**Background**

Club pilots who race small multicopters from the picture of a nose camera want a craft of the 250 class (about 250 mm between diagonal motors) that arrives built. They add a battery, their own handset and video goggles. We need an FPV racing quadcopter for them. It flies outdoors in dry weather at 0 to 40 °C, lands hard on grass and hits things.

**Goals**

- At most 450 g without battery.
- Carries a 100 g action camera. With it and a three-cell pack, thrust is at least twice the take-off weight.
- At least 20 m/s in level flight.
- The pilot's picture is level when the craft cruises 10 to 15 degrees nose-down.
- Other pilots can tell nose from tail in the air.
- Settings can be changed over USB without taking the craft apart.
- A broken arm can be replaced with hand tools and a soldering iron.

**Constraints**

- 1,000 a year. Factory cost under 200 euros and tooling under 10,000 euros in all.
- Supply is 14.8 V nominal on four cells, with three-cell packs also usable. Full power is 950 W.
- Each rotor mount bears 6.5 N of lift.
- It survives a level 10 g landing with the camera and the heaviest pack.
- Three-cell packs of 75 x 35 x 22 mm and 130 g ride protected inside the frame. Larger four-cell packs, up to 180 g, must also find a place.
- The battery connector is XT60. Control is at 2.4 GHz. Video is at 5.8 GHz, with an RP-SMA antenna.
- With propellers on and the video antenna unscrewed, it fits a case compartment of 350 x 350 x 100 mm.

# The design

I start with the loads. Allowing 408 g for the craft, it takes off at 638 g with a three-cell pack and the camera, and at 688 g with the heaviest pack. A 10 g landing at 688 g is 67.5 N, or 17 N on each of four legs. Lift is only 6.5 N a rotor, so landing sizes the arms.

**Rotors that clear the body**

Four fixed arms leave the body at its corners, swept 28 degrees from the cross axis, with each motor 80 mm out. That puts the motors 187 mm apart across and 166 mm fore and aft, 250 mm on the diagonal. Folding arms would pack smaller, but the case doesn't need them and a hinge would sit where bending is greatest.

A 6 inch propeller reaches 76 mm. The battery plug, with the pack's own plug on it, stands 66 mm from the nearest motor axis, so it loses. I take a 5 inch class propeller of 124 mm. Its tips pass 3.7 mm outside the plug, which is tight. The pack's lead must lie under the strap, and the plug is handled only when disarmed. So the flight controller wakes disarmed, and arms only when a switch on the handset, on the receiver's fifth channel, goes from off to on with the throttle closed.

For 6 N from that disc the ideal power is 6^1.5/√(2 × 1.2 × 0.0121) = 86 W. At 55 % efficiency that is about 157 W, or 0.060 N m at 25,000 rpm. On three cells, 4 N at 20,000 rpm needs about 0.041 N m. A bought 2204 outrunner of 2,300 rpm/V gives 4.15 mN m an ampere. Less 0.6 A of losses, that is 0.047 N m at 12 A and 0.064 N m at 16 A. It covers both cases, the upper one only in bursts and by 7 %, which hangs on the assumed 55 %. An 1,800 rpm/V winding would reach 20,000 rpm on 11.1 V only without load. Drive is direct, on two 3 x 7 x 3 mm ball bearings.

A pitch of 76 mm gives 25 m/s of pitch speed at 20,000 rpm, which leaves some slip above the 20 m/s asked. The clockwise motors have left-hand studs, so running tightens every nut.

**An arm that also holds the roof**

A bare 3.1 mm laminate arm, 19 mm wide, would survive, but it bends about 0.8 mm under 6.5 N and leaves the speed controller exposed. Moulded arms would need tools in two hands, and the tooling money is wanted for the propellers. So I stand two 4 mm ribs of 6061 aluminium on each plate. They are routed as trusses, and their inner ends rise 30.5 mm to carry the roof, so no posts are needed. The landing moment at the root, 17 × 94 = 1,600 N mm, becomes a couple of about 52 N between roof and floor.

Outboard of the ribs the plate works alone. Its weakest section is at the 6 mm vent, where 13 mm of width remains: 17 × 39.6 / (13 × 3.1²/6) = 32 MPa, low for woven glass epoxy. Lift gives under 6 MPa there.

The ribs stand 11 mm apart. The 10 mm wide speed controller lies between them in its shrink sleeve, mostly under the propeller's draught. It is laid out for 20 A against the motor's 16 A. I estimate 3.5 W of loss and a 42 K rise with that draught. In still air it would overheat, so it must never run under load without that draught. A propeller stuck in grass is just that case, so the controller stops a stalled motor by itself. When the motor's idle phase shows no turning, or a start fails, it cuts the current until the pilot disarms.

The legs are 37 mm high because the control aerial hangs a quarter wave below the belly, clear of metal, and ends 6 mm off the ground. Each leg is a ladder of two 1.3 mm rails, 5 mm thick. The outer rail carries about 32 N over 6.5 mm², or 5 MPa.

**One board as floor and wiring**

A structural floor plus a separate distribution board means two boards and more wiring. I make the 2 mm floor itself the distribution board, with heavy inner planes for 48 A and bursts of 64 A. At 14.8 V, 64 A is 947 W. An XT60 takes 60 A steadily and 100 A in bursts. The cost aim decides this, and it decides the roof too. Woven carbon would be stiffer and lighter, but the shop that routes the floor can also drill and rout the roof and arm plates from glass epoxy. At 1.2 mm the roof sees about 29 MPa with the camera and a 180 g pack strapped on it at 10 g.

The flight controller sits mid-bay on 6 mm standoffs. Behind it the rear ribs are cut back to leave 36 mm for a 35 mm pack, which slides in tilted over the tail bracket. Thicker packs are strapped on the roof through its rear long slots, with the camera on the front pair. A pack inside centres near 50 mm behind the middle. That moves the balance about 12 mm aft, and the rear rotors work harder.

**Nose, tail and antenna**

The nose frame leans back 12 degrees, so the picture is level at 12 degrees nose-down. A 32 mm camera board would need 31.5 mm of height at that lean, so I buy a 26 mm one. A white light ring surrounds the lens and a 136 mm light bar crosses the tail. The rear blades sweep over the bar's ends with about 3.4 mm between them, so the bar stays 15 mm high.

The video socket is a bulkhead nutted into an aluminium bracket on the floor. The frame takes the antenna's knocks, not the transmitter's board. An arch under the socket passes the USB plug.

The aluminium frame pieces are routed or milled from plate or bar, with inside corners mostly of 1.1 mm radius for a 2 mm cutter, and then anodised. The propeller nuts are turned from hexagon bar, and the light bar's thin cover is laser cut. Only the propellers, in glass-filled nylon, need moulds.

**Leads and assembly**

Each speed controller has a 20 AWG supply pair down through the floor, three 22 AWG leads to its motor and a throttle pair to the flight controller. Converters on the floor give 5 V for control and 12 V for video and lights.

The floor is built first, with its sockets, standoffs, flight controller and receiver. Each arm is assembled complete, set on the floor and screwed from below. Its supply leads are soldered in the open belly and sealed with silicone. Then come transmitter, nose, light bar, strap and roof, and the propellers last. Arming by the switch is tried before they go on. To change an arm I take off the roof, which has ten screws, undo two root screws, unplug the throttle pair, cut away the silicone and unsolder two leads.

**Check against the brief**

- Mass: not shown. My 408 g is 42 g under the limit, but the floor's copper and the boards' components aren't in the model yet and have to be added up.
- Thrust with camera on three cells: 16 N against 6.3 N is 2.5 times, or about 2.3 with the pack inside, as the rear rotors reach their limit first. The 4 N a rotor is assumed, so a machined sample blade must prove it before the moulds are ordered.
- 20 m/s: to be tested.
- Level picture: met, at 12 degrees.
- Nose told from tail: white ring against tail bar; to be tested in daylight on three cells. If the lights are then too dim, the 12 V converter must also step up.
- USB access: the bracket's arch leaves 16 x 14 mm for the plug, but the flight controller's socket isn't in the model yet and must be placed facing it.
- Arm replacement: met.
- Supply and power: the motors take 947 W at 14.8 V; the copper weight that keeps the floor's planes cool is still to be worked out. Controller temperature at 40 °C is to be tested, also with a propeller held fast.
- 6.5 N lift at each mount: met, under 7 MPa in the plate, at the end of the ribs' bearing.
- 10 g landing: to be tested by dropping the whole craft; the sections worked out above hold.
- Packs: met, but a 75 x 35 x 22 mm pack has only 0.5 mm to spare at each side and under the roof as it slides in, so a swollen one won't fit. The bay stops at 22 mm thick, so most four-cell packs ride unprotected on the roof, with a strap of the pilot's own.
- Connectors and radio bands: met.
- Case: met, 311 x 290 mm and under 75 mm high.
- Cost and tooling: not costed; parts, labour and moulds must be priced before release. The combined floor, the shared laminate shop and moulds for propellers alone help to keep both down.

I propose two trade-offs. The battery rail has no low-voltage cut-off, since it would drop the craft; a buzzer warns at 3.5 V a cell. On three cells the 12 V rail sags to about 9.5 V, so video runs but the lights dim.

The battery rail has no fuse either, as is usual in racing craft, since one that opened in flight would drop it too. A short after a crash could start a fire, so the pilot must disarm at once and unplug the pack before anything else, unless it is already smoking. Leaving out cut-off and fuse stays open until the buyer has been asked and has answered.

design.py (build123d, millimetres) builds the pieces and their assembly, and ends with product, the parts list, where each made piece names the folder of its shop programs. Its other words: bodies: what moves as one, the first standing still; joins: how the copies of a body hold; joints: a tree, each at 0 in the pose drawn; cables: drawn only; order: each copy with the way it comes from, and how far; show: about six seconds of the product at work; in_place: wound, tied or threaded where it sits; carries: the load of its use; yearly: how many are made in a year; spec: the ratings, loads, sizes and flows of such a product; drives: what moves each axis; tools: tool points with their payload; balances: it walks, flies, swims or balances. Part 1 of 2:

FILE: design.py
"""250 class FPV racing quadcopter. Nose toward -y, the craft's left toward +x, feet on z = 0."""

import functools
from math import atan2, cos, degrees, pi, radians, sin, sqrt, tan

from build123d import *


# Levels
LEG_H = 37  # the arm plates lie on the legs and on the floor board
PLATE_T = 3.1  # 3.2 laminate without its copper
FLOOR_T = 2
BAY_H = 30.5  # from floor to roof
ROOF_T = 1.2
Z_FLOOR = LEG_H - FLOOR_T
Z_ROOF = LEG_H + BAY_H
INSIDE_R = 1.1  # inside corners, for a 2 mm cutter
CLEAR = {2: 2.2, 2.5: 2.7, 3: 3.2}  # clearance holes by thread
LEAD_IN = 0.2  # chamfer at the mouth of a tapped hole
PACK = (35, 75, 22)  # width, length and height of the largest pack that the bay takes; it is not fitted
PACK_PLAY = 0.5  # to each side, at the ribs

# Arms: x runs outward from the root, y across, z up from the underside of the plate
ARM_ROOT = (23, 45.3)
ARM_SWEEP = 28
MOTOR_AT = 80
RIB_T = 4
RIB_Y = 7.5
ARM_HALF = RIB_Y + RIB_T / 2
ROOF_SCREW = 0.7
ROOT_SCREW = 7.7
TIP_SCREW = (46.5, 7.3)
BEAM_H = 11
RIB_STEP = 11.5  # the rib drops beside the plate from here outward
RIB_END = 56
REBATE_FROM = 43.8  # takes the plate's shoulder behind a skirt
SKIRT, PLATE_PLAY = 0.8, 0.25
TIP_RELIEF = (52.5, 0.25)  # from where, and by how much, the thin tip stands clear of the plate, which so bears under the deep beam
HEAD_CUT = 12  # how far down the head's inner end is cut back to the side of the pack's bay
SKIRT_RELIEF = (4.6, 0.5)  # length and depth of the notch that lets the tip screw's head bear on the plate alone
RIB_OUTLINE = [(-2.8, BAY_H, 0), (-2.8, 25, 5), (5, PLATE_T, 0), (RIB_STEP, PLATE_T, INSIDE_R), (RIB_STEP, 0, 0), (RIB_END, 0, 0), (RIB_END, 4.4, 0),
               (51.3, 4.4, 3), (47.6, BEAM_H, 0), (18.3, BEAM_H, INSIDE_R), (8.6, 23, 2), (6, BAY_H, 0)]
RIB_WINDOWS = [[(2.7, 28.6), (5.1, 28.6), (7.1, 22.9), (2.1, 18.2), (0.5, 22.8), (2.7, 24.2)], [(2.2, 16.2), (8.2, 21.6), (16, 11.9)],
               [(13.6, 3.2), (27.3, 3.2), (20.8, 10)], [(22.5, 9.7), (29.4, 2.5), (36.6, 9.7)], [(31.8, 3.2), (42.8, 3.2), (42.8, 9.7), (38.4, 9.7)]]
RIB_EYES = [(8.3, 10.9, 4.4), (13.5, 9.7, 3.4)]  # x, z, diameter
RIB_TAPS = {"roof": 4.6, "root": 6.8, "tip": 5.6}  # thread depths
PLATE_FROM, PLATE_ROOT = 4.5, 11.4  # where it begins, and its half width round the root screws
FORK_END, FORK_PLAY = 13.5, 0.1  # a fork at each root screw locates its rib
PLATE_WAIST = 4.4  # half width between the ribs
PAD_R = 13.6
PAD_VENTS = [(62, 0, 6), (MOTOR_AT, 0, 6), (MOTOR_AT, 10, 3), (MOTOR_AT, -10, 3), (90.3, 10.3, 3)]  # x, y, diameter
MOTOR_CROSS = (16, 19)  # the 16 x 19 M3 motor foot
MOTOR_CLOCK = 45
MOTOR_FOOT = [(MOTOR_CROSS[k % 2] / 2 * cos(k * pi / 2), MOTOR_CROSS[k % 2] / 2 * sin(k * pi / 2)) for k in range(4)]

# Legs: x from the motor's axis, y up from the ground
LEG_T = 5
LEG_SCREW = 7.5  # to each side of the motor's axis
LEG_HEAD = 5.2  # depth of the bar that takes the screws
LEG_TIP = (21.6, 2.5)  # centre of the round tip, which touches the ground
LEG_LEAN = (41.3, 20.5)  # inner and outer edge, from upright
LEG_RAIL = 1.3
LEG_RUNGS = (14.3, 24.5)
LEG_TAP = 3.6
COUNTERSINK = 4.5  # ISO 10642 M2

# Nose: x across, y up its leaning face, z forward
NOSE_Y = -88.8
NOSE_LEAN = 12
NOSE_T = 5
NOSE_H = BAY_H / cos(radians(NOSE_LEAN))
NOSE_TOP_SCREW = (13.2, -80.2)  # x, y in the product
NOSE_FOOT_SCREW = (21, -85.7)
NOSE_TAP = 4.8
RING_AT, RING_D, RING_BORE, RING_T, RING_SEAT = 16, 28, 18, 1.4, 1.2
NOSE_BOSS_R = 15.1
NOSE_WINDOWS = [[(15.3, 26.7), (17.5, 26.7), (19.8, 18), (16.4, 18)], [(16.3, 16.6), (20.2, 16.6), (22.3, 8.9), (14.9, 8.9)]]
LENS_AT, LENS_D, LENS_HOLE = 17.7, 14, 14.5
SEAT_PLAY = 0.5  # across the seats of the bonded lights
NOSE_POCKET = (15, 26, 4, 2.2)  # width, height, corner and depth of the lightening pocket behind the ring
RING_LEAD = (0, 7.6, 3)  # x, y and diameter of the hole for the ring's leads
BUSH = (2.3, 3.2)  # bore and outside of their bush
CAMERA_SCREW = 10.5  # to each side of the lens
CAMERA_SPACER, CAMERA_SIZE, CAMERA_T = 10, 26, 1.2

# Tail
BAR_Y, BAR_L, BAR_H, BAR_T = 94.4, 136, 15, 5  # BAR_Y is its front face
BAR_BEVEL = 1
STRIP_L, STRIP_H, STRIP_T = 127, 7.6, 1
STRIP_SEAT = (STRIP_L + SEAT_PLAY, STRIP_H + SEAT_PLAY, 1.7)  # length, height, corner
BACK_T, BACK_RIM = 0.5, 1.2
BAR_POCKETS = [(-46, 34), (0, 28), (50.5, 25)]  # centre and length
BAR_POCKET_H, BAR_POCKET_DEPTH, POCKET_R = 9, 2.8, 2.2
BAR_FOOT_SCREW = (25, 2.25)  # x, and distance from the front face
BAR_FOOT_TAP = 4.7
BAR_BACK_SCREW = (20, 9.5)  # x, height
BAR_SOCKET = (33, 5.4, 6.8)  # x, width and height of its window
BRACKET_T, BRACKET_L, BRACKET_H = 5, 50, 13.5
BRACKET_ARCH = (32, 10.5)
BRACKET_SCREW, BRACKET_TAP = 20, 4.8

# Roof
ROOF_HALF = [(0, -81.6, 0), (9, -81.6, 10), (16.4, -84.6, 3), (19.4, -73, 10), (20.4, -57.4, 4), (32.2, -37.4, 3), (25, -30.5, 3), (25, 30.5, 3),
             (32.2, 37.4, 3), (21.3, 57, 3), (0, 57, 0)]
ROOF_HOLES = [(0, -76, 4), (15.6, -72, 3.4), (16, -34.2, 3.4), (ARM_ROOT[0], -ARM_ROOT[1], 3.2), (*ARM_ROOT, 3.2), (8.7, 5.3, 2.2)]  # x, y, diameter
ROOF_CLEAR = 2.9  # medium clearance for M2.5: its ten screws go into nine pieces
ROOF_SLOTS = [(11, -65.5, 6, 2.6, 90), (10.5, -45.5, 6.5, 2.6, 90), (16, -13, 28, 4.6, 90), (16, 22, 28, 4.6, 90), (11.5, 44, 9, 4, 0)]  # x, y, length, width, turn

# Floor board
FLOOR_HALF = [(0, -88.5, 0), (24.5, -88.5, 2), (25.5, -76, 5), (30, -67, 5), (30, -58.5, 2), (38.6, -39.5, 2), (33, -33, 3), (33, 33, 3), (38.6, 39.5, 2),
              (31.5, 56, 3), (31.5, 81, 2), (24, 83, 2), (24, 89, 2), (28.5, 92, 2), (28.5, 99.1, 2), (20.5, 99.1, 1), (18.5, 101, 1), (0, 101, 0)]
STRAP_Y, STRAP_W, STRAP_T, STRAP_X = 73, 14, 1.2, 18.4
STRAP_SLOT = (15.4, 2)
STRAP_INNER_END = [(-3.6, 23.2), (4, 27.2), (13, 25.2), (19.6, 16), (19.8, 7)]  # x, and height over the floor
STRAP_OUTER_END = [(-14.2, 11), (-8.8, 20), (-2.5, 26.4), (6, 30.4), (15.5, 35)]
STRAP_LAP = (0.2, 0.58, 0.8)  # where the sewn lap begins and ends along the outer end, and how far it stands out
XT60_AT, XT60_PITCH, XT60_HOLE = (-24, 70.5), 7.2, 4.5
XT60_PIN = (4.3, 0.8)  # diameter, and how far it stands out below
SUPPLY_PAD = (-2, 3.1)  # the solder holes of each speed controller, in the arm's x and y
SUPPLY_HOLE = 1.5
PAD_SEAL, PLUG_SEAL = (5.6, 11.8, 1.5), (8, 15.6, 2)  # silicone over the battery rail's solder joints in the belly
CAPACITOR_AT = (26.5, 25)  # one at each arm's root
PH_PITCH = 2  # JST PH
PH_TOP = 8  # height of socket and plug
CAMERA_PORT, VIDEO_PORT, RING_PORT, CONTROL_PORT = (15, -60), (-2, -28), (-15, -60), (8.5, -28)
TAIL_PADS = [(27.5, 70), (24.5, 70)]

# Electronics
BOARD_T = 1.6
PACK_VOLTS, PEAK_AMPS, ESC_AMPS = 14.8, 16, 20  # four cells; a motor at full throttle; what its controller is laid out for
ESC_L, ESC_W, ESC_AT = 35, 10, 24.5
ESC_ROOM, SLEEVE_T = 1.8, 0.4  # height for the parts on each side, and the shrink sleeve's wall
ESC_PAD_X, ESC_PAD_Y, ESC_HOLE = 15.8, 3.1, 1.3
ESC_SIGNAL_Y = 0.8
FC_SIZE, FC_HOLES = 36, 30.5  # the 30.5 mm flight controller pattern
FC_Y = -6  # the pack slides in over the tail bracket, 0.5 clear of the roof, and drops before it; thicker packs are strapped on the roof, through its rear slots
HEADER_X, HEADER_PITCH, HEADER_BASE, HEADER_COLUMNS = 13.6, 2.54, 2.5, 6
SERVO_PLUG_H = 14
HEADER_PIN, CONTACT_GRIP = 0.64, 0.03  # a plug's contacts close on their pins
HARNESS_PORT = (0, 14.4)
RX_AT, RX_SIZE, RX_TAPE = (-1, -45.5), (21, 28, 9), 1
AERIAL_AT, AERIAL_D, AERIAL_L = (-9, -27.5), 1.1, 29  # coaxial as far as the belly; below it hangs a quarter wave for 2.4 GHz, on the pilot's side of all metal
AERIAL_TUBE, AERIAL_HOLE = (1.5, 3), 2.8  # bore and outside of the silicone tube that keeps it straight, and its hole in the floor

# The flight controller's four hexagon standoffs, male and female
POST_M = 3  # both threads, major diameter
POST_PITCH = 0.5  # thread pitch
POST_L = 6  # length of the hexagon, the height that it gives
POST_STUD = 6  # stud length
POST_AF = 5.5  # width across flats
POST_DEPTH = 4.5  # female thread depth
Z_FC = LEG_H + POST_L

# Video: the transmitter's socket is a bulkhead in a bracket on the floor, so that the frame takes the antenna's loads
ANTENNA_AT = (-47.5, -4, 57.5)  # the elbow
SMA_D, SMA_FLAT, SMA_AF, SMA_PITCH = 6.35, 5.85, 8, 0.706  # RP-SMA: 1/4-36 thread, across its flat, hexagon
SMA_COLLAR, SMA_L, SMA_NUT = 2.5, 11, 1.8  # lengths of hexagon, thread and nut
SMA_HOLE = (6.5, 6)  # the standard's D-shaped hole
MOUNT_X, MOUNT_T = -19, 4  # the bracket's inner face
MOUNT_ARCH, MOUNT_FOOT, MOUNT_TAP = (16, 14), 4.5, 4.8  # the arch passes the flight controller's USB plug
ANTENNA_GRIP = 4.6  # of thread in its sleeve
ANTENNA_REACH = MOUNT_X - SMA_L + ANTENNA_GRIP - ANTENNA_AT[0]
VTX_SIZE = (24, 26, 12.5)
VTX_AT = (MOUNT_X + SMA_COLLAR + VTX_SIZE[0] / 2, -8, 52.5)  # its underside; a strap passes between it and the roof

# Motor 2204 and propeller
BELL_R, SEAT_H, STUD_D, STUD_L = 13.95, 14.5, 5, 11  # a low-built 2204 on the usual foot, with an M5 stud
STATOR_R, STATOR_Z, STACK, TEETH, MAGNETS, AIR_GAP = 11, 4.6, 4, 12, 14, 0.25
FOOT_H, TUBE_R, SHAFT_R = 3, 4.3, 1.5
SPOKES, SPOKE_W, SPOKE_AT, RIM_Z = 5, 2.2, 22, (2.8, 4.3)  # RIM_Z: the base's rim under the bell
BEARING_R, BEARING_W, BEARING_Z = 3.5, 3, (1.2, 8.2)  # 683ZZ
PROP_R, PROP_PITCH = 62, 76  # a nominal 5 x 3 inch propeller
HUB_D, HUB_H, HUB_BORE = 9.6, 5.8, 5.1
HUB_SINK = 7  # countersink under the hub: it keeps the gate's scar off the bell's seat, and leads onto the stud
BLADE_EDGE, BLADE_STEEPEST = 0.65, 0.5  # the blade is thick at its root, and coned so that its own pull balances the thrust
BLADE = [(3.4, -3.1, 3.1, 2.2, 2.8), (7, -3.6, 3.3, 2.45, 2.6), (12, -4.7, 3.8, 2.9, 2.2), (20, -6.1, 4.6, 3.35, 1.75), (28, -6.7, 5.1, 3.7, 1.5), (38, -6.4, 5.1, 4.05, 1.3),
         (48, -5.5, 4.5, 4.35, 1.15), (55, -4.5, 3.6, 4.55, 1.05), (60, -3.5, 2.3, 4.7, 0.95), (PROP_R, -2.6, 0.6, 4.8, 0.9)]  # radius, trailing edge, leading edge, height, thickness
NUT_AF, NUT_HEX, NUT_H, NUT_DOME = 9, 3.2, 11.8, 4.3  # NUT_DOME: radius of the dome's foot
NUT_TIP_R, NUT_CHAMFER = 2.6, 0.5
NUT_TAP, NUT_DRILL = 6.6, 8.2
NUT_CROSS = (7.7, 1.5)  # height and diameter of the tommy-bar hole

# name, side (+1 left), end (+1 rear), blade angle as it stands
ROTORS = [("front left", 1, -1, 26), ("front right", -1, -1, -43), ("rear right", -1, 1, 50), ("rear left", 1, 1, -60)]
UP = (Align.CENTER, Align.CENTER, Align.MIN)
DOWN = (Align.CENTER, Align.CENTER, Align.MAX)
FLIP = Rot(180, 0, 0)


def rounded(corners, radius=0):
    """A face through corners (x, y) or (x, y, radius)."""
    points = [Vector(c[0], c[1]) for c in corners]
    runs = []
    for k, corner in enumerate(corners):
        here, r = points[k], corner[2] if len(corner) > 2 else radius
        back, on = (points[k - 1] - here).normalized(), (points[(k + 1) % len(points)] - here).normalized()
        half = radians(back.get_angle(on)) / 2
        runs.append((here + back * (r / tan(half)), here + (back + on).normalized() * (r / sin(half) - r), here + on * (r / tan(half))) if r else (here, None, here))
    edges = []
    for (start, middle, end), following in zip(runs, runs[1:] + runs[:1]):
        if middle is not None:
            edges.append(Edge.make_three_point_arc(start, middle, end))
        if (following[0] - end).length > 1e-6:
            edges.append(Edge.make_line(end, following[0]))
    face = Face(Wire(edges))
    return face if face.normal_at().Z > 0 else -face


def turned(*profile):
    """Revolves corners (r, z) about z."""
    with BuildPart() as body:
        with BuildSketch(Plane.XZ):
            add(rounded(profile))
        revolve(axis=Axis.Z)
    return body.part


def whole(half):
    """Both sides of an outline whose half begins and ends on the centre line."""
    return half[1:-1] + [(-x, y, r) for x, y, r in half[-2:0:-1]]


def both(x, *rest):
    return [(x, *rest), (-x, *rest)] if x else [(x, *rest)]


def arm_place(side, end):
    heading = degrees(atan2(end * sin(radians(ARM_SWEEP)), side * cos(radians(ARM_SWEEP))))
    return Location((side * ARM_ROOT[0], end * ARM_ROOT[1], LEG_H), (0, 0, heading))


def at(place, x, y, z=0):
    return tuple(round(v, 3) for v in (place * Pos(x, y, z)).position)


ARMS = [arm_place(side, end) for _, side, end, _ in ROTORS]
HANDS = [side * end for _, side, end, _ in ROTORS]  # +1: turns anticlockwise, and the pad's corner lies on the arm's +y
NOSE = Location((0, NOSE_Y, LEG_H), (90 - NOSE_LEAN, 0, 0))
ROOF_SCREWS = [at(arm, ROOF_SCREW, y)[:2] for arm in ARMS for y in (RIB_Y, -RIB_Y)]
ROOT_SCREWS = [at(arm, ROOT_SCREW, y)[:2] for arm in ARMS for y in (RIB_Y, -RIB_Y)]
SUPPLY_PADS = [at(arm, SUPPLY_PAD[0], way * SUPPLY_PAD[1])[:2] for arm in ARMS for way in (1, -1)]
FC_SCREWS = [(x * FC_HOLES / 2, y * FC_HOLES / 2) for x in (1, -1) for y in (1, -1)]
FC_POSTS = [(x, y + FC_Y) for x, y in FC_SCREWS]
BRACKET_SCREWS = both(BRACKET_SCREW, BAR_Y - BRACKET_T / 2)
BAR_SCREWS = both(BAR_FOOT_SCREW[0], BAR_Y + BAR_FOOT_SCREW[1])
MOUNT_FEET = both((MOUNT_ARCH[0] + MOUNT_FOOT) / 2)
MOUNT_SCREWS = [(MOUNT_X - MOUNT_T / 2, ANTENNA_AT[1] + y) for y, in MOUNT_FEET]
FLOOR_HOLES = [(p, 2.5) for p in ROOT_SCREWS + both(*NOSE_FOOT_SCREW) + BRACKET_SCREWS + MOUNT_SCREWS] + [(p, 2) for p in BAR_SCREWS] + [(p, 3) for p in FC_POSTS]
XT60_PINS = [(XT60_AT[0], XT60_AT[1] + way * XT60_PITCH / 2) for way in (1, -1)]


# ---------------------------------------------------------------- frame

def tapped_hole(d, depth):
    """Down the z axis of each place, with its lead-in."""
    return turned((0, 0), (d / 2 + LEAD_IN, 0), (d / 2, -LEAD_IN), (d / 2, -depth), (0, -depth))


def roof_outline():
    with BuildSketch() as outline:
        add(rounded(whole(ROOF_HALF)))
        for x, y, length, width, turn in ROOF_SLOTS:
            with Locations(*both(x, y)):
                SlotOverall(length, width, rotation=turn, mode=Mode.SUBTRACT)
    return outline.sketch


def roof_holes():
    """x, y, diameter"""
    return [(*p, d) for x, y, d in ROOF_HOLES for p in both(x, y)] + [(*p, ROOF_CLEAR) for p in ROOF_SCREWS + both(*NOSE_TOP_SCREW)]


def make_roof():
    with BuildPart() as roof:
        extrude(roof_outline(), ROOF_T)
        for x, y, d in roof_holes():
            with Locations((x, y, ROOF_T)):
                Hole(d / 2)
    return roof.part


def plate_outline():
    shoulder, notch, tab_end = ARM_HALF - SKIRT - PLATE_PLAY, CLEAR[2] / 2, RIB_STEP - INSIDE_R
    x, y = TIP_SCREW
    outer, inner = ARM_HALF + FORK_PLAY, ARM_HALF - RIB_T - FORK_PLAY
    fork = [(FORK_END, PLATE_ROOT, 0.8), (FORK_END, outer, 0.8), (tab_end, outer, 0.8), (tab_end, inner, 0.8), (FORK_END, inner, 2), (FORK_END + 3, PLATE_WAIST, 2)]
    flank = [(PLATE_FROM, PLATE_ROOT, 1), *fork, (REBATE_FROM + PLATE_PLAY, PLATE_WAIST, INSIDE_R),
             (REBATE_FROM + PLATE_PLAY, shoulder, INSIDE_R), (x - notch, shoulder, 0), (x - notch, y - notch, notch), (x + notch, y - notch, notch), (x + notch, shoulder, 0),
             (RIB_END + 0.3, shoulder, INSIDE_R), (RIB_END + 2, ARM_HALF, 2), (65, ARM_HALF, 12)]
    corner_side = [(76, PAD_R, 12), (MOTOR_AT + PAD_R, PAD_R, 1.5)]
    round_side = [(MOTOR_AT + PAD_R, -PAD_R, PAD_R), (76, -PAD_R, 12)]
    return rounded(flank + corner_side + round_side + [(u, -v, r) for u, v, r in flank[::-1]])


def plate_holes():
    """x, y, diameter"""
    motor = Pos(MOTOR_AT, 0) * Rot(0, 0, MOTOR_CLOCK)
    return PAD_VENTS + [(*at(motor, *p)[:2], CLEAR[3]) for p in MOTOR_FOOT] + [(ROOT_SCREW, y, CLEAR[2.5]) for y in (RIB_Y, -RIB_Y)]


def make_arm_plate_ccw():
    with BuildPart() as plate:
        extrude(plate_outline(), PLATE_T)
        for x, y, d in plate_holes():
            with Locations((x, y, PLATE_T)):
                Hole(d / 2)
        with Locations((MOTOR_AT - LEG_SCREW, 0, PLATE_T), (MOTOR_AT + LEG_SCREW, 0, PLATE_T)):
            CounterSinkHole(CLEAR[2] / 2, COUNTERSINK / 2, counter_sink_angle=90)
    return plate.part


def make_arm_plate_cw():
    with BuildPart() as plate:
        mirror(make_arm_plate_ccw(), Plane.XZ)
    return plate.part


def rib_outline():
    with BuildSketch() as outline:
        add(rounded(RIB_OUTLINE))
        for window in RIB_WINDOWS:
            add(rounded(window, INSIDE_R), mode=Mode.SUBTRACT)
        for x, z, d in RIB_EYES:
            with Locations((x, z)):
                Circle(d / 2, mode=Mode.SUBTRACT)
    return outline.sketch


def rebate_outline(start=REBATE_FROM):
    """Seen from above, on the left rib; it is open to the inner face and the tip."""
    inner, wall, past = -RIB_T, RIB_T / 2 - SKIRT, RIB_END + RIB_T
    return rounded([(start, inner, 0), (past, inner, 0), (past, wall, 0), (start, wall, INSIDE_R)])


def head_end(y):
    """x of the head's inner end on the left rib, y from its middle: on the rear arms this face runs along the pack."""
    sweep = radians(ARM_SWEEP)
    return (PACK[0] / 2 + PACK_PLAY - ARM_ROOT[0]) / cos(sweep) + (RIB_Y + y) * tan(sweep)


def relief_outline():
    """Seen from above, on the left rib; it crosses the skirt."""
    return rounded([(TIP_SCREW[0] + x * SKIRT_RELIEF[0] / 2, y) for x, y in ((-1, -RIB_T / 2), (1, -RIB_T / 2), (1, RIB_T), (-1, RIB_T))], INSIDE_R)


def make_rib_left():
    with BuildPart() as rib:
        with BuildSketch(Plane.XZ):
            add(rib_outline())
        extrude(amount=RIB_T / 2, both=True)
        extrude(rebate_outline(), PLATE_T, mode=Mode.SUBTRACT)
        extrude(relief_outline(), SKIRT_RELIEF[1], mode=Mode.SUBTRACT)
        extrude(rebate_outline(TIP_RELIEF[0]), PLATE_T + TIP_RELIEF[1], mode=Mode.SUBTRACT)
        with BuildSketch(Plane.XY.offset(BAY_H)):
            add(rounded([(head_end(-RIB_T), -RIB_T), (head_end(RIB_T), RIB_T), (head_end(-RIB_T), RIB_T)]))
        extrude(amount=-HEAD_CUT, mode=Mode.SUBTRACT)
        with Locations((ROOF_SCREW, 0, BAY_H)):
            add(tapped_hole(2.5, RIB_TAPS["roof"]), mode=Mode.SUBTRACT)
        with Locations(Pos(ROOT_SCREW, 0, PLATE_T) * FLIP):
            add(tapped_hole(2.5, RIB_TAPS["root"]), mode=Mode.SUBTRACT)
        with Locations(Pos(TIP_SCREW[0], TIP_SCREW[1] - RIB_Y, PLATE_T) * FLIP):
            add(tapped_hole(2, RIB_TAPS["tip"]), mode=Mode.SUBTRACT)
    return rib.part


def make_rib_right():
    with BuildPart() as rib:
        mirror(make_rib_left(), Plane.XZ)
    return rib.part


def leg_edge(which, y, inset=0):
    """x of the inner (0) or outer (1) edge at height y; both touch the round tip."""
    lean, (tip_x, tip_r) = radians(LEG_LEAN[which]), LEG_TIP
    return tip_x - (y - tip_r) * tan(lean) + (1 if which else -1) * (tip_r - inset) / cos(lean)


def leg_outline():
    def apex(inset):
        y = (leg_edge(0, 0, inset) - leg_edge(1, 0, inset)) / (tan(radians(LEG_LEAN[0])) - tan(radians(LEG_LEAN[1])))
        return leg_edge(0, y, inset), y, LEG_TIP[1] - inset

    def across(y):
        return [(leg_edge(0, y, LEG_RAIL), y), (leg_edge(1, y, LEG_RAIL), y)]

    under_head, head_end = LEG_H - LEG_HEAD, -LEG_SCREW - 2
    with BuildSketch() as outline:
        add(rounded([apex(0), (leg_edge(1, LEG_H), LEG_H, 0), (head_end, LEG_H, 0), (head_end, under_head, 0.5), (leg_edge(0, under_head), under_head, INSIDE_R)]))
        add(rounded([apex(LEG_RAIL)] + across(LEG_RUNGS[0] - LEG_RAIL / 2)[::-1], INSIDE_R), mode=Mode.SUBTRACT)
        for low, high in ((LEG_RUNGS[0], LEG_RUNGS[1] - LEG_RAIL / 2), (LEG_RUNGS[1], under_head)):
            add(rounded(across(low + LEG_RAIL / 2) + across(high)[::-1], INSIDE_R), mode=Mode.SUBTRACT)
    return outline.sketch


def make_leg():
    with BuildPart() as leg:
        extrude(leg_outline(), LEG_T / 2, both=True)
        with Locations(*[Location((x, LEG_H, 0), (-90, 0, 0)) for x in (-LEG_SCREW, LEG_SCREW)]):
            add(tapped_hole(2, LEG_TAP), mode=Mode.SUBTRACT)
    return leg.part


def nose_outline():
    """The front view, with room at the top for the bevel that the roof lies on."""
    top = NOSE_H + NOSE_T * tan(radians(NOSE_LEAN))
    heel = (14, 7.7)
    side = [(heel[0] - 4, heel[1] + 1.2, 0), (17.2, 6.6, INSIDE_R), (17.2, 0, 0), (26, 0, 0), (26, 7.2, 1), (23.6, 8.4, INSIDE_R), (17.2, top, 0)]
    with BuildSketch() as outline:
        add(rounded(side + [(-x, y, r) for x, y, r in side[::-1]]))
        with Locations((0, RING_AT)):
            Circle(NOSE_BOSS_R)
        fillet(outline.vertices().filter_by(lambda v: abs((Vector(v) - Vector(0, RING_AT)).length - NOSE_BOSS_R) < 1e-3 and v.Y < RING_AT - 1), INSIDE_R)
        for window in NOSE_WINDOWS:
            for way in (1, -1):
                add(rounded([(way * x, y) for x, y in window], INSIDE_R), mode=Mode.SUBTRACT)
        with Locations((0, LENS_AT)):
            Circle(LENS_HOLE / 2, mode=Mode.SUBTRACT)
    return outline.sketch


def make_nose_frame():
    level = NOSE.inverse()
    with BuildPart() as nose:
        extrude(nose_outline(), -NOSE_T)
        with Locations((0, RING_AT)):
            Cylinder((RING_D + SEAT_PLAY) / 2, RING_SEAT, align=DOWN, mode=Mode.SUBTRACT)
        with BuildSketch(Plane.XY.offset(-NOSE_T)):
            with Locations((0, RING_AT)):
                RectangleRounded(*NOSE_POCKET[:3])
        extrude(amount=NOSE_POCKET[3], mode=Mode.SUBTRACT)
        with Locations(RING_LEAD[:2]):
            Hole(RING_LEAD[2] / 2)
        with Locations(*both(CAMERA_SCREW, LENS_AT)):
            Hole(2 / 2)
        split(bisect_by=Plane(level * Pos(0, 0, LEG_H)), keep=Keep.TOP)
        split(bisect_by=Plane(level * Pos(0, 0, Z_ROOF)), keep=Keep.BOTTOM)
        with Locations(*[level * Pos(x, y, Z_ROOF) for x, y in both(*NOSE_TOP_SCREW)]):
            add(tapped_hole(2.5, NOSE_TAP), mode=Mode.SUBTRACT)
        with Locations(*[level * Pos(x, y, LEG_H) * FLIP for x, y in both(*NOSE_FOOT_SCREW)]):
            add(tapped_hole(2.5, NOSE_TAP), mode=Mode.SUBTRACT)
    return nose.part


def bracket_outline():
    x, h = BRACKET_ARCH[0] / 2, BRACKET_ARCH[1]
    side = [(x, h, 3.5), (x, 0, 0), (BRACKET_L / 2 - 1, 0, 0), (BRACKET_L / 2 - 1, 5, 3.5), (BRACKET_L / 2, 9, 3), (BRACKET_L / 2, BRACKET_H, 1.5)]
    return rounded(side + [(-u, v, r) for u, v, r in side[::-1]])


def make_tail_bracket():
    with BuildPart() as bracket:
        extrude(bracket_outline(), BRACKET_T)
        with Locations(*both(*BAR_BACK_SCREW, BRACKET_T)):
            Hole(CLEAR[2] / 2)
        with Locations(*[Location((x, 0, BRACKET_T / 2), (90, 0, 0)) for x in (BRACKET_SCREW, -BRACKET_SCREW)]):
            add(tapped_hole(2.5, BRACKET_TAP), mode=Mode.SUBTRACT)
    return bracket.part


def mount_outline():
    """x from the antenna's axis, y up from the floor."""
    (arch, rise), axis = MOUNT_ARCH, ANTENNA_AT[2] - LEG_H
    side = [(arch / 2, rise, 2), (arch / 2, 0, 0), (arch / 2 + MOUNT_FOOT, 0, 0), (arch / 2 + MOUNT_FOOT, rise + 2, 4), (4.5, axis + 6, 4)]
    with BuildSketch() as hole:
        Circle(SMA_HOLE[0] / 2)
        split(bisect_by=Plane.XZ.offset(SMA_HOLE[1] - SMA_HOLE[0] / 2), keep=Keep.BOTTOM)
        fillet(hole.vertices().group_by(Axis.Y)[0], INSIDE_R)
    with BuildSketch() as outline:
        add(rounded(side + [(-u, v, r) for u, v, r in side[::-1]]))
        with Locations((0, axis)):
            add(hole.sketch, mode=Mode.SUBTRACT)
    return outline.sketch


def make_antenna_bracket():
    with BuildPart() as bracket:
        extrude(mount_outline(), MOUNT_T)
        with Locations(*[Location((x, 0, MOUNT_T / 2), (90, 0, 0)) for x, in MOUNT_FEET]):
            add(tapped_hole(2.5, MOUNT_TAP), mode=Mode.SUBTRACT)
    return bracket.part


def back_outline(play=0):
    return rounded([(x * (BAR_L / 2 - BACK_RIM - play), BAR_H / 2 + y * (BAR_H / 2 - BACK_RIM - play)) for x, y in ((1, 1), (-1, 1), (-1, -1), (1, -1))], POCKET_R - play)


def make_light_housing():
    """x along the bar, y up, z forward from the front face."""
    with BuildPart() as housing:
        Box(BAR_L, BAR_H, BAR_T, align=(Align.CENTER, Align.MIN, Align.MAX))
        chamfer(housing.edges().group_by(Axis.Z)[0], BAR_BEVEL)
        extrude(back_outline(), -BACK_T, mode=Mode.SUBTRACT)
        with BuildSketch(Plane.XY.offset(-BAR_T)):
            with Locations((0, BAR_H / 2)):
                RectangleRounded(*STRIP_SEAT)
        extrude(amount=STRIP_T, mode=Mode.SUBTRACT)
        with BuildSketch():
            for x, length in BAR_POCKETS:
                with Locations((x, BAR_H / 2)):
                    RectangleRounded(length, BAR_POCKET_H, POCKET_R)
        extrude(amount=-BAR_POCKET_DEPTH, mode=Mode.SUBTRACT)
        with BuildSketch():
            with Locations((BAR_SOCKET[0], BAR_H / 2)):
                RectangleRounded(*BAR_SOCKET[1:], INSIDE_R)
        extrude(amount=-BAR_T, mode=Mode.SUBTRACT)
        with Locations(*both(*BAR_BACK_SCREW)):
            Hole(2 / 2)
        with Locations(*[Location((x, 0, -depth), (90, 0, 0)) for x, depth in both(*BAR_FOOT_SCREW)]):
            add(tapped_hole(2, BAR_FOOT_TAP), mode=Mode.SUBTRACT)
    return housing.part


def light_back_outline():
    with BuildSketch() as outline:
        add(back_outline(0.2))
        with Locations(*both(*BAR_BACK_SCREW)):
            Circle(2.4 / 2, mode=Mode.SUBTRACT)
        with Locations((BAR_SOCKET[0], BAR_H / 2)):
            RectangleRounded(*BAR_SOCKET[1:], 0.5, mode=Mode.SUBTRACT)
    return outline.sketch


def make_light_back():
    with BuildPart() as back:
        extrude(light_back_outline(), BACK_T)
    return back.part


# ---------------------------------------------------------------- propellers and nuts

def blade_section(r, trailing, leading, height, thick):
    """A flat-bottomed aerofoil at the pitch angle of its radius, with a land at each edge."""
    slope = min(PROP_PITCH / (2 * pi * r), BLADE_STEEPEST)

    def point(share, rise):
        y = leading + share * (trailing - leading)
        return Vector(r, y, height + slope * y + rise)

    back = [point(share, BLADE_EDGE + rise * (thick - BLADE_EDGE)) for share, rise in ((0, 0), (0.12, 0.68), (0.35, 1), (0.7, 0.66), (1, 0))]
    return Wire([Edge.make_spline(back, parameters=[0, 0.12, 0.35, 0.7, 1]), Edge.make_line(back[-1], point(1, 0)), Edge.make_line(point(1, 0), point(0, 0)), Edge.make_line(point(0, 0), back[0])])


@functools.cache
def blade():
    return Solid.make_loft([blade_section(*row) for row in BLADE])


def make_propeller_ccw():
    with BuildPart() as propeller:
        Cylinder(HUB_D / 2, HUB_H, rotation=(0, 0, 90), align=UP)
        with PolarLocations(0, 2):
            add(blade())
        with Locations(FLIP):
            CounterSinkHole(HUB_BORE / 2, HUB_SINK / 2, counter_sink_angle=90)
    return propeller.part


def make_propeller_cw():
    with BuildPart() as propeller:
        mirror(make_propeller_ccw(), Plane.XZ)
    return propeller.part


def nut_dome():
    """Radius and height of the dome's foot, of the point where its flank meets the tip's ball, and the flank's own radius."""
    rise, step = NUT_H - NUT_TIP_R - NUT_HEX, NUT_DOME - NUT_TIP_R
    flank = NUT_TIP_R + (rise**2 + step**2) / (2 * step)
    share = flank / (flank - NUT_TIP_R)
    return (NUT_DOME, NUT_HEX), (NUT_DOME - flank + share * (flank - NUT_DOME), NUT_HEX + share * rise), flank


def make_dome_nut():
    foot, shoulder, flank = nut_dome()
    corner = NUT_AF / sqrt(3)
    with BuildPart() as nut:
        with BuildSketch(Plane.XZ):
            with BuildLine():
                Polyline((0, NUT_H), (0, 0), (NUT_AF / 2, 0), (corner + 0.1, NUT_CHAMFER), (corner + 0.1, NUT_HEX - NUT_CHAMFER), (NUT_AF / 2, NUT_HEX), foot)
                RadiusArc(foot, shoulder, -flank)
                RadiusArc(shoulder, (0, NUT_H), -NUT_TIP_R)
            make_face()
        revolve(axis=Axis.Z)
        with BuildSketch():
            RegularPolygon(corner, 6)
        extrude(amount=NUT_H, mode=Mode.INTERSECT)
        Cylinder(STUD_D / 2, NUT_TAP, align=UP, mode=Mode.SUBTRACT)
        Cylinder(4.2 / 2, NUT_DRILL, align=UP, mode=Mode.SUBTRACT)
        with Locations((0, 0, NUT_CROSS[0])):
            Cylinder(NUT_CROSS[1] / 2, 2 * NUT_AF, rotation=(0, 90, 0), mode=Mode.SUBTRACT)
    return nut.part


# ---------------------------------------------------------------- circuit boards

def floor_outline():
    with BuildSketch() as outline:
        add(rounded(whole(FLOOR_HALF)))
        with Locations(*both(STRAP_X, STRAP_Y)):
            SlotOverall(*STRAP_SLOT, rotation=90, mode=Mode.SUBTRACT)
    return outline.sketch


def make_floor_board():
    with BuildPart() as floor:
        extrude(floor_outline(), FLOOR_T)
        for (x, y), thread in FLOOR_HOLES:
            with Locations((x, y, FLOOR_T)):
                Hole(CLEAR[thread] / 2)
        with Locations(*XT60_PINS):
            Hole(XT60_HOLE / 2)
        with Locations(*SUPPLY_PADS):
            Hole(SUPPLY_HOLE / 2)
        with Locations(AERIAL_AT):
            Hole(AERIAL_HOLE / 2)
    return floor.part


def esc_outline():
    with BuildSketch() as outline:
        RectangleRounded(ESC_L, ESC_W, 0.8)
    return outline.sketch


def make_speed_controller():
    with BuildPart() as board:
        extrude(esc_outline(), BOARD_T)
        with Locations(*[(ESC_PAD_X, k * ESC_PAD_Y) for k in (-1, 0, 1)], *[(-ESC_PAD_X, k * ESC_PAD_Y) for k in (-1, 1)]):
            Hole(ESC_HOLE / 2)
    return board.part


def fc_outline():
    with BuildSketch() as outline:
        RectangleRounded(FC_SIZE, FC_SIZE, 2.5)
    return outline.sketch


def make_flight_controller():
    with BuildPart() as board:
        extrude(fc_outline(), BOARD_T)
        with Locations(*FC_SCREWS):
            Hole(CLEAR[3] / 2)
    return board.part


# ---------------------------------------------------------------- the bought motor

def make_motor_base():
    top = BEARING_Z[1] + BEARING_W
    with BuildPart() as base:
        with BuildSketch():
            with PolarLocations(0, 2, angular_range=180):
                Rectangle(28, 6)
            Circle(6)
        extrude(amount=FOOT_H)
        add(turned((0, 0), (11.6, 0), (13.2, RIM_Z[0]), (13.2, FOOT_H), (0, FOOT_H)), mode=Mode.INTERSECT)
        add(turned((12, RIM_Z[0]), (13.3, RIM_Z[0]), (BELL_R - 0.1, RIM_Z[0] + 0.6), (BELL_R - 0.1, RIM_Z[1]), (12, RIM_Z[1])))
        Cylinder(TUBE_R, top, align=UP)
        Cylinder(BEARING_R, BEARING_Z[0] + BEARING_W, align=UP, mode=Mode.SUBTRACT)
        with Locations((0, 0, top)):
            CounterBoreHole(BEARING_R - 0.6, BEARING_R, BEARING_W)
        with Locations(*MOTOR_FOOT):
            Hole(3 / 2)
    return base.part


def make_motor_stator():
    with BuildPart() as stator:
        with BuildSketch(Plane.XY.offset(STATOR_Z)):
            Circle(STATOR_R)
            Circle(STATOR_R - 0.8, mode=Mode.SUBTRACT)
            with PolarLocations(STATOR_R, TEETH, 180 / TEETH):
                Rectangle(3, 1.2, mode=Mode.SUBTRACT)
            with PolarLocations(7.8, TEETH):
                Rectangle(5.4, 1.4)
            Circle(5.6)
            Circle(TUBE_R, mode=Mode.SUBTRACT)
        extrude(amount=STACK)
    return stator.part


def make_motor_windings():
    middle = STATOR_Z + STACK / 2
    with BuildPart() as coil:
        with BuildSketch(Plane.YZ.offset(5.7)):
            with Locations((0, middle)):
                RectangleRounded(2.7, STACK + 2, 1.2)
        with BuildSketch(Plane.YZ.offset(9.9)):
            with Locations((0, middle)):
                RectangleRounded(4.2, STACK + 2.5, 1.6)
        loft()
        with Locations((STATOR_R / 2, 0, middle)):
            Box(STATOR_R, 1.4, STACK, mode=Mode.SUBTRACT)
    with BuildPart() as windings:
        with PolarLocations(0, TEETH):
            add(coil.part)
        add(turned((5, STATOR_Z - 0.8), (6.2, STATOR_Z - 0.8), (6.2, STATOR_Z - 0.1), (5, STATOR_Z - 0.1)))  # the wires from coil to coil
    return windings.part


def make_motor_bell():
    with BuildPart() as bell:
        add(turned((13.3, STATOR_Z), (BELL_R, STATOR_Z), (BELL_R, 9.5), (13.3, 10.3), (13.1, 10.9), (12.2, 11), (5.3, 13.9), (4.9, SEAT_H), (STUD_D / 2, SEAT_H),
                   (STUD_D / 2, SEAT_H + STUD_L - 0.4), (2.1, SEAT_H + STUD_L), (0, SEAT_H + STUD_L), (0, 16), (SHAFT_R, 16), (SHAFT_R, BEARING_Z[1] + BEARING_W),
                   (2.1, BEARING_Z[1] + BEARING_W), (3.2, 12.4), (5, 12.4), (11.9, 9.6), (11.9, 9), (13.3, 9)))
        with BuildSketch(Plane.XY.offset(9)) as windows:
            Circle(11.8)
            Circle(5.6, mode=Mode.SUBTRACT)
            with PolarLocations(BELL_R / 2, SPOKES, SPOKE_AT):
                Rectangle(BELL_R, SPOKE_W, mode=Mode.SUBTRACT)
            fillet(windows.vertices(), 0.9)
        extrude(amount=SEAT_H - 9, mode=Mode.SUBTRACT)
    return bell.part


def make_motor_magnet_ring():
    with BuildPart() as ring:
        with BuildSketch(Plane.XY.offset(STATOR_Z)):
            Circle(13.3)
            Circle(12.6, mode=Mode.SUBTRACT)
            with PolarLocations(STATOR_R + AIR_GAP + 0.75, MAGNETS):
                Rectangle(1.5, 4)
        extrude(amount=9 - STATOR_Z)
    return ring.part


def make_motor_shaft():
    return turned((0, -0.4), (SHAFT_R, -0.4), (SHAFT_R, 0.3), (1.15, 0.3), (1.15, 0.9), (SHAFT_R, 0.9), (SHAFT_R, 16), (0, 16))


def make_tube(bore, outside, length):
    with BuildPart() as tube:
        Cylinder(outside / 2, length, align=UP)
        Hole(bore / 2)
    return tube.part


def make_motor_clip():
    with BuildPart() as clip:
        with BuildSketch():
            Circle(2.8)
            Circle(1.15, mode=Mode.SUBTRACT)
            with Locations((2, 0)):
                Rectangle(4, 1.9, mode=Mode.SUBTRACT)
        extrude(amount=0.6)
    return clip.part


# ---------------------------------------------------------------- other bought parts

def make_screw(kind, d, length):
    """ISO 4762 cap, ISO 7380 button or ISO 10642 countersunk screw."""
    r, tip = d / 2, 0.12 * d
    shank = [(0, -length), (r - tip, -length), (r, tip - length)]
    head, top, key = {
        "cap": ([(r, 0), (0.7 * d + 0.5, 0), (0.7 * d + 0.5, 0.9 * d), (0.6 * d + 0.5, d), (0, d)], d, d - 0.5),
        "button": ([(r, 0), (0.94 * d, 0), (0.94 * d, 0.1 * d), (0.45 * d, 0.55 * d, 0.6 * d), (0, 0.55 * d)], 0.55 * d, d - 1),
        "countersunk": ([(r, -0.62 * d), (1.12 * d, 0), (0, 0)], 0, d - 0.7)}[kind]
    with BuildPart() as screw:
        add(turned(*shank, *head))
        with BuildSketch(Plane.XY.offset(top)):
            RegularPolygon(key / 2, 6, major_radius=False)
        extrude(amount=-0.42 * d, mode=Mode.SUBTRACT)
    return screw.part


def make_lock_nut():
    """ISO 10511 M3."""
    with BuildPart() as nut:
        with BuildSketch():
            RegularPolygon(5.5 / 2, 6, major_radius=False)
        extrude(amount=2.4)
        add(turned((0, 0), (2.6, 0), (2.6, 4, 0.6), (0, 4)))
        Hole(3 / 2)
    return nut.part


def make_post_standoff():
    up, down = (Align.CENTER, Align.CENTER, Align.MIN), (Align.CENTER, Align.CENTER, Align.MAX)
    with BuildPart() as standoff:
        Cylinder(0.59 * POST_AF, POST_L, align=up)
        chamfer(standoff.edges().filter_by(GeomType.CIRCLE), 0.08 * POST_AF)  # turned ends, which cut the hexagon's corners
        with BuildSketch():
            RegularPolygon(POST_AF / 2, 6, major_radius=False, rotation=30)
        extrude(amount=POST_L, mode=Mode.INTERSECT)
        with Locations((0, 0, POST_L)):
            Cylinder(POST_M / 2, POST_DEPTH, align=down, mode=Mode.SUBTRACT)  # female thread, at its major diameter
        Cylinder(POST_M / 2 - 0.65 * POST_PITCH, 1.5 * POST_PITCH, align=down)  # undercut
        with Locations((0, 0, -1.5 * POST_PITCH)):
            Cylinder(POST_M / 2, POST_STUD - 1.5 * POST_PITCH, align=down)  # stud
        chamfer(standoff.edges().group_by(Axis.Z)[0], 0.6 * POST_PITCH)
    return standoff.part


def make_seal(width, length, height, pins=()):
    """A bead of silicone hanging from z = 0, over the solder pins at the given places."""
    with BuildPart() as seal:
        with BuildSketch():
            SlotOverall(length, width, rotation=90)
        extrude(amount=-height)
        fillet(seal.edges().group_by(Axis.Z)[0], 0.8 * height)
        for y in pins:
            with Locations((0, y)):
                Cylinder(XT60_PIN[0] / 2, XT60_PIN[1], align=DOWN, mode=Mode.SUBTRACT)
    return seal.part


def make_block(length, width, height, radius=0.5):
    with BuildPart() as block:
        with BuildSketch():
            RectangleRounded(length, width, radius)
        extrude(amount=height)
    return block.part


def make_sleeve(length, width, height, wall, radius):
    """A soft tube along x, lying on z = 0; the sizes are those of its inside."""
    with BuildPart() as sleeve:
        with BuildSketch(Plane.YZ):
            with Locations((0, height / 2 + wall)):
                RectangleRounded(width + 2 * wall, height + 2 * wall, radius + wall)
                RectangleRounded(width, height, radius, mode=Mode.SUBTRACT)
        extrude(amount=length / 2, both=True)
    return sleeve.part


def make_camera():
    """The lens looks along +z; the board's front is z = 0."""
    reach = CAMERA_SPACER + NOSE_T + 8
    with BuildPart() as camera:
        with BuildSketch():
            RectangleRounded(CAMERA_SIZE, CAMERA_SIZE, 1.5)
        extrude(amount=-CAMERA_T)
        Box(15, 15, 4, align=UP)
        add(turned((0, 0), (LENS_D / 2, 0), (LENS_D / 2, reach - 9), (6, reach - 9), (6, reach - 5), (LENS_D / 2, reach - 4.5), (LENS_D / 2, reach - 0.4), (6.6, reach),
                   (5.6, reach), (5.2, reach - 0.7), (3.2, reach - 0.7), (2.8, reach - 1.4), (1.5, reach - 0.9, 3), (0, reach - 0.9)))
        with Locations((-2, 0, -CAMERA_T)):
            Box(9, 9, 1.2, align=DOWN)  # signal processor
        with Locations(*both(CAMERA_SCREW, 0)):
            Hole(CLEAR[2] / 2)
    return camera.part


def make_xt60():
    """XT60 male: the bevelled end is the negative pole."""
    def shell(inset):
        x, y = 4.05 - inset, 7.8 - inset
        return rounded([(x, y, 0.4), (-x, y, 0.4), (-x, 2.8 - y, 0.6), (-x + 2.6, -y, 0.6), (x - 2.6, -y, 0.6), (x, 2.8 - y, 0.6)])

    with BuildPart() as plug:
        extrude(shell(0), 16)
        extrude(Pos(0, 0, 8) * shell(0.7), 8, mode=Mode.SUBTRACT)
        with Locations(*[(0, y, -FLOOR_T - XT60_PIN[1]) for y, in both(XT60_PITCH / 2)]):
            Cylinder(XT60_PIN[0] / 2, 4, align=UP)
            Cylinder(3.5 / 2, 17.5, align=UP)
        with Locations((0, XT60_PITCH / 2, 12.5), (0, -XT60_PITCH / 2, 12.5)):
            Box(0.5, 4, 5, mode=Mode.SUBTRACT)
        with Locations((4.05, 0, 0), (-4.05, 0, 0)):
            Box(1, 7, 3, align=UP, mode=Mode.SUBTRACT)  # finger grips
    return plug.part


def make_socket(length, width, height):
    """A shrouded wire-to-board socket, open upward, with a keyway in its -y wall."""
    with BuildPart() as socket:
        Box(length, width, height, align=UP)
        with Locations((0, 0, 1.5)):
            Box(length - 1, width - 1, height, align=UP, mode=Mode.SUBTRACT)
        with Locations((0, -width / 2, 1.5)):
            Box(1, 2, height, align=UP, mode=Mode.SUBTRACT)
    return socket.part


def make_plug(length, width, height, proud):
    """The plug of that socket, in the socket's own coordinates."""
    with BuildPart() as plug:
        with Locations((0, 0, 1.5)):
            Box(length - 1 + CONTACT_GRIP, width - 1, height + proud - 1.5, align=UP)
        with Locations((0, 0.5 - width / 2, 1.5)):
            Box(0.9, 1, height - 1.5, align=UP)
        with Locations((0, 0, height + proud)):
            Box(length, width, 0.8, align=DOWN)
    return plug.part


def make_servo_header():
    with BuildPart() as header:
        Box(3 * HEADER_PITCH, HEADER_COLUMNS * HEADER_PITCH, HEADER_BASE, align=UP)
        with GridLocations(HEADER_PITCH, HEADER_PITCH, 3, HEADER_COLUMNS):
            Box(HEADER_PIN, HEADER_PIN, HEADER_BASE + 6, align=UP)
    return header.part


def make_servo_plug():
    with BuildPart() as plug:
        Box(7.8, 2.45, SERVO_PLUG_H, align=UP)
        with GridLocations(HEADER_PITCH, 0, 3, 1):
            Box(HEADER_PIN - CONTACT_GRIP, HEADER_PIN - CONTACT_GRIP, 6.5, align=UP, mode=Mode.SUBTRACT)
            with Locations((0, -1.2, 6.5)):
                Box(1.4, 0.6, 2.5, align=UP, mode=Mode.SUBTRACT)  # latch windows
    return plug.part


def make_cased_unit(size):
    with BuildPart() as unit:
        Box(*size, align=UP)
        fillet(unit.edges(), 1.2)
    return unit.part


def make_receiver():
    x, y, z = AERIAL_AT[0] - RX_AT[0], AERIAL_AT[1] - RX_AT[1], RX_SIZE[2] / 3
    start = (x, RX_SIZE[1] / 2 - 1, z)
    with BuildPart() as receiver:
        add(make_cased_unit(RX_SIZE))
        with BuildLine() as aerial:
            FilletPolyline(start, (x, y, z), (x, y, -RX_TAPE - FLOOR_T - AERIAL_L), radius=3 * AERIAL_D)
        with BuildSketch(Plane(start, z_dir=(0, 1, 0))):
            Circle(AERIAL_D / 2)
        sweep(path=aerial.wire())
    return receiver.part


def make_sma_socket():
    """Its collar bears on z = 0, and its flat faces -y."""
    with BuildPart() as socket:
        Cylinder(SMA_D / 2, SMA_L, align=UP)
        with Locations((0, SMA_D / 2 - SMA_FLAT, 0)):
            Box(SMA_D, SMA_D, SMA_L, align=(Align.CENTER, Align.MAX, Align.MIN), mode=Mode.SUBTRACT)
        with BuildSketch():
            RegularPolygon(SMA_AF / 2, 6, major_radius=False)
        extrude(amount=-SMA_COLLAR)
    return socket.part


def make_sma_nut():
    with BuildPart() as nut:
        with BuildSketch():
            RegularPolygon(SMA_AF / 2, 6, major_radius=False)
        extrude(amount=SMA_NUT)
        Hole(SMA_D / 2)
    return nut.part


def make_antenna():
    """The elbow is the origin; the sleeve that screws on points to +x."""
    reach = ANTENNA_REACH
    with BuildPart() as antenna:
        add(turned((0, -5.5), (4.6, -5.5, 1), (4.6, 8, 20), (3.9, 26, 20), (3.9, 67), (3.7, 67.3), (3.9, 67.6), (3.9, 69), (3.7, 69.3), (3.9, 69.6), (3.9, 78, 3.4), (0, 78)))
        add(Rot(0, 90, 0) * turned((0, 0), (3.2, 0), (3.2, 6), (4.5, 6.5), (4.5, 14.5), (4.1, 14.8), (4.1, 15.4), (4.7, 15.8), (4.7, reach - 0.5), (4.2, reach),
                                  (SMA_D / 2, reach), (SMA_D / 2, reach - ANTENNA_GRIP), (0, reach - ANTENNA_GRIP)))
        with Locations(Location((reach - 4.5, 0, 0), (0, 90, 0))):
            with PolarLocations(4.8, 16):
                Box(0.7, 0.6, 6, mode=Mode.SUBTRACT)  # grip
    return antenna.part

def make_strap():
    """Under the floor, up through both slots, and closed on itself over the empty battery bay."""
    under = -FLOOR_T - STRAP_T / 2
    with BuildLine() as path:
        Spline(*STRAP_INNER_END, (STRAP_X, 0.5), tangents=((0.75, 0.66), (0, -1)))
        FilletPolyline((STRAP_X, 0.5), (STRAP_X, under), (-STRAP_X, under), (-STRAP_X, 0.5), radius=1.2)
        outer = Spline((-STRAP_X, 0.5), *STRAP_OUTER_END, tangents=((0, 1), (0.88, 0.47)))
    band = Face(path.wire().offset_2d(STRAP_T / 2))
    start, end, proud = STRAP_LAP
    shares = [start + (end - start) * k / 6 for k in range(7)]
    under, over = ([outer @ t + (outer % t).rotate(Axis.Z, 90) * out for t in shares] for out in (0, STRAP_T / 2 + proud))
    with BuildPart() as lap:
        with BuildSketch(Plane.XZ):
            with BuildLine():
                Spline(*under)
                Line(under[-1], over[-1])
                Spline(*over)
                Line(over[0], under[0])
            make_face()
        extrude(amount=STRAP_W / 2 - 0.5, both=True)
        fillet(lap.edges().sort_by(SortBy.LENGTH)[:4], 3)
    with BuildPart() as strap:
        with BuildSketch(Plane.XZ):
            add(band)
        extrude(amount=STRAP_W / 2, both=True)
        add(lap.part)
    return strap.part


# ---------------------------------------------------------------- places

MOTORS = [arm * Pos(MOTOR_AT, 0, PLATE_T) * Rot(0, 0, hand * MOTOR_CLOCK) for arm, hand in zip(ARMS, HANDS)]
BELLS = [Location(motor.position, (0, 0, rotor[3])) for motor, rotor in zip(MOTORS, ROTORS)]
ESCS = [arm * Pos(ESC_AT, 0, PLATE_T + SLEEVE_T + ESC_ROOM) for arm in ARMS]
CAMERA = NOSE * Pos(0, LENS_AT, -NOSE_T - CAMERA_SPACER)
CAMERA_SOCKET = CAMERA * Pos(10.6, 7.2, -CAMERA_T) * Rot(0, 0, 90) * FLIP
BAR = Location((0, BAR_Y, LEG_H), (90, 0, 0))
BAR_PORT = BAR * Pos(BAR_SOCKET[0], BAR_H / 2, STRIP_T - BAR_T) * Rot(0, 0, 90)
PH2, PH3, PH4 = [((poles - 1) * PH_PITCH + 3.9, 4.5, 6) for poles in (2, 3, 4)]  # JST PH sockets
SH8 = (10, 2.9, 4.25)  # JST SH socket
FC = Pos(0, FC_Y, Z_FC)
PH2_PORTS = [Pos(*RING_PORT, LEG_H), BAR_PORT]
PH3_PORTS = [Pos(*CAMERA_PORT, LEG_H), Pos(*VIDEO_PORT, LEG_H), CAMERA_SOCKET]
PH4_PORT = Pos(*CONTROL_PORT, LEG_H)
SH8_PORTS = [FC * Pos(*HARNESS_PORT, BOARD_T), Location((RX_AT[0] + RX_SIZE[0] / 2, RX_AT[1] + 8, LEG_H + RX_TAPE + RX_SIZE[2] / 2), (0, 90, 90))]
SERVO_PLUGS = [FC * Pos(HEADER_X, (k - (HEADER_COLUMNS - 1) / 2) * HEADER_PITCH, BOARD_T + HEADER_BASE) for k in range(HEADER_COLUMNS)]
SERVO_COLUMN, POWER_COLUMN, BUZZER_COLUMN = [0, 1, 4, 5], 2, 3  # of each rotor; of 5 V and the pack's voltage; of the alarm
MOUNT = Location(Plane((MOUNT_X, ANTENNA_AT[1], LEG_H), x_dir=(0, -1, 0), z_dir=(-1, 0, 0)))
SMA = MOUNT * Pos(0, ANTENNA_AT[2] - LEG_H)

if __name__ == "__main__":
    rib_left, rib_right, leg = make_rib_left(), make_rib_right(), make_leg()
    plates = {1: make_arm_plate_ccw(), -1: make_arm_plate_cw()}
    propellers = {1: make_propeller_ccw(), -1: make_propeller_cw()}
    nut, esc = make_dome_nut(), make_speed_controller()
    base, stator, windings, bell, magnets = make_motor_base(), make_motor_stator(), make_motor_windings(), make_motor_bell(), make_motor_magnet_ring()
    shaft, clip, washer = make_motor_shaft(), make_motor_clip(), make_tube(2 * SHAFT_R, 4.3, 0.3)
    outer_ring, inner_ring = make_tube(4.5, 2 * BEARING_R, BEARING_W), make_tube(2 * SHAFT_R, 4.3, BEARING_W)
    esc_sleeve, lead_sleeve = make_sleeve(ESC_L + 1, ESC_W, BOARD_T + 2 * ESC_ROOM, SLEEVE_T, 1), make_sleeve(10, 5.8, 2.8, 0.4, 1.3)
    roof_screw, short_button, long_button = make_screw("cap", 2.5, 5), make_screw("button", 2.5, 6), make_screw("button", 2.5, 10)
    nose_screw, m3_screw, leg_screw = make_screw("button", 2.5, 5), make_screw("button", 3, 6), make_screw("countersunk", 2, 6)
    m2_short, m2_screw, m2_long = make_screw("cap", 2, 6), make_screw("cap", 2, 8), make_screw("cap", 2, 14)
    spacer, servo_plug = make_tube(CLEAR[2], 4, CAMERA_SPACER), make_servo_plug()
    standoff, board_nut, pad_seal = make_post_standoff(), make_lock_nut(), make_seal(*PAD_SEAL)
    sockets = {size: make_socket(*size) for size in (PH2, PH3, PH4, SH8)}
    plugs = {size: make_plug(*size, PH_TOP - PH2[2]) for size in (PH2, PH3, PH4, SH8)}
    assembly = Compound(children=[
        Pos(0, 0, Z_FLOOR) * make_floor_board(),  # Floor board-1
        Pos(0, 0, Z_ROOF) * make_roof(),  # Roof-1
        *[arm * plates[hand] for arm, hand in zip(ARMS, HANDS) if hand < 0],  # Arm plate CW
        *[arm * plates[hand] for arm, hand in zip(ARMS, HANDS) if hand > 0],  # Arm plate CCW
        *[arm * Pos(0, RIB_Y, 0) * rib_left for arm in ARMS],  # Rib left
        *[arm * Pos(0, -RIB_Y, 0) * rib_right for arm in ARMS],  # Rib right
        *[arm * Pos(MOTOR_AT, 0, -LEG_H) * Rot(90, 0, 0) * leg for arm in ARMS],  # Leg
        NOSE * make_nose_frame(),  # Nose frame-1
        BAR * make_tail_bracket(),  # Tail bracket-1
        MOUNT * make_antenna_bracket(),  # Antenna bracket-1
        BAR * make_light_housing(),  # Light housing-1
        BAR * Pos(0, 0, -BACK_T) * make_light_back(),  # Light back-1
        BAR * Pos(0, BAR_H / 2, -BAR_T) * make_block(STRIP_L, STRIP_H, STRIP_T, 1.6),  # Light strip-1
        NOSE * Pos(0, RING_AT, -RING_SEAT) * make_tube(RING_BORE, RING_D, RING_T),  # Ring light-1
        NOSE * Pos(*RING_LEAD[:2], -NOSE_T - 1) * make_tube(*BUSH, NOSE_T - RING_SEAT + 0.8),  # Lead bush-1
        CAMERA * make_camera(),  # Camera-1
        *[CAMERA * Pos(*p) * spacer for p in both(CAMERA_SCREW, 0)],  # Camera spacer
        *[motor * base for motor in MOTORS],  # Motor base
        *[motor * stator for motor in MOTORS],  # Motor stator
        *[motor * windings for motor in MOTORS],  # Motor windings
        *[motor * Pos(0, 0, z) * outer_ring for motor in MOTORS for z in BEARING_Z],  # Motor bearing outer ring
        *[place * Pos(0, 0, z) * inner_ring for place in BELLS for z in BEARING_Z],  # Motor bearing inner ring
        *[place * shaft for place in BELLS],  # Motor shaft
        *[place * Pos(0, 0, 0.9) * washer for place in BELLS],  # Motor washer
        *[place * Pos(0, 0, 0.3) * clip for place in BELLS],  # Motor circlip
        *[place * magnets for place in BELLS],  # Motor magnet ring
        *[place * bell for place in BELLS],  # Motor bell
        *[place * Pos(0, 0, SEAT_H) * propellers[hand] for place, hand in zip(BELLS, HANDS) if hand < 0],  # Propeller CW
        *[place * Pos(0, 0, SEAT_H) * propellers[hand] for place, hand in zip(BELLS, HANDS) if hand > 0],  # Propeller CCW
        *[place * Pos(0, 0, SEAT_H + HUB_H) * nut for place, hand in zip(BELLS, HANDS) if hand < 0],  # Dome nut left-hand
        *[place * Pos(0, 0, SEAT_H + HUB_H) * nut for place, hand in zip(BELLS, HANDS) if hand > 0],  # Dome nut right-hand
        *[place * esc for place in ESCS],  # Speed controller
        *[arm * Pos(ESC_AT, 0, PLATE_T) * esc_sleeve for arm in ARMS],  # Shrink sleeve
        *[arm * Pos(60.5, 0, PLATE_T) * lead_sleeve for arm in ARMS],  # Lead sleeve
        FC * make_flight_controller(),  # Flight controller-1
        *[Pos(*p, Z_FC) * FLIP * standoff for p in FC_POSTS],  # Board standoff
        *[Location((*p, Z_FC + BOARD_T), (0, 0, 30)) * board_nut for p in FC_POSTS],  # Board nut
        FC * Pos(HEADER_X, 0, BOARD_T) * make_servo_header(),  # Servo header-1
        *[place * servo_plug for place in SERVO_PLUGS],  # Servo plug
        *[place * sockets[PH2] for place in PH2_PORTS],  # Two-pole socket
        *[place * plugs[PH2] for place in PH2_PORTS],  # Two-pole plug
        *[place * sockets[PH3] for place in PH3_PORTS],  # Three-pole socket
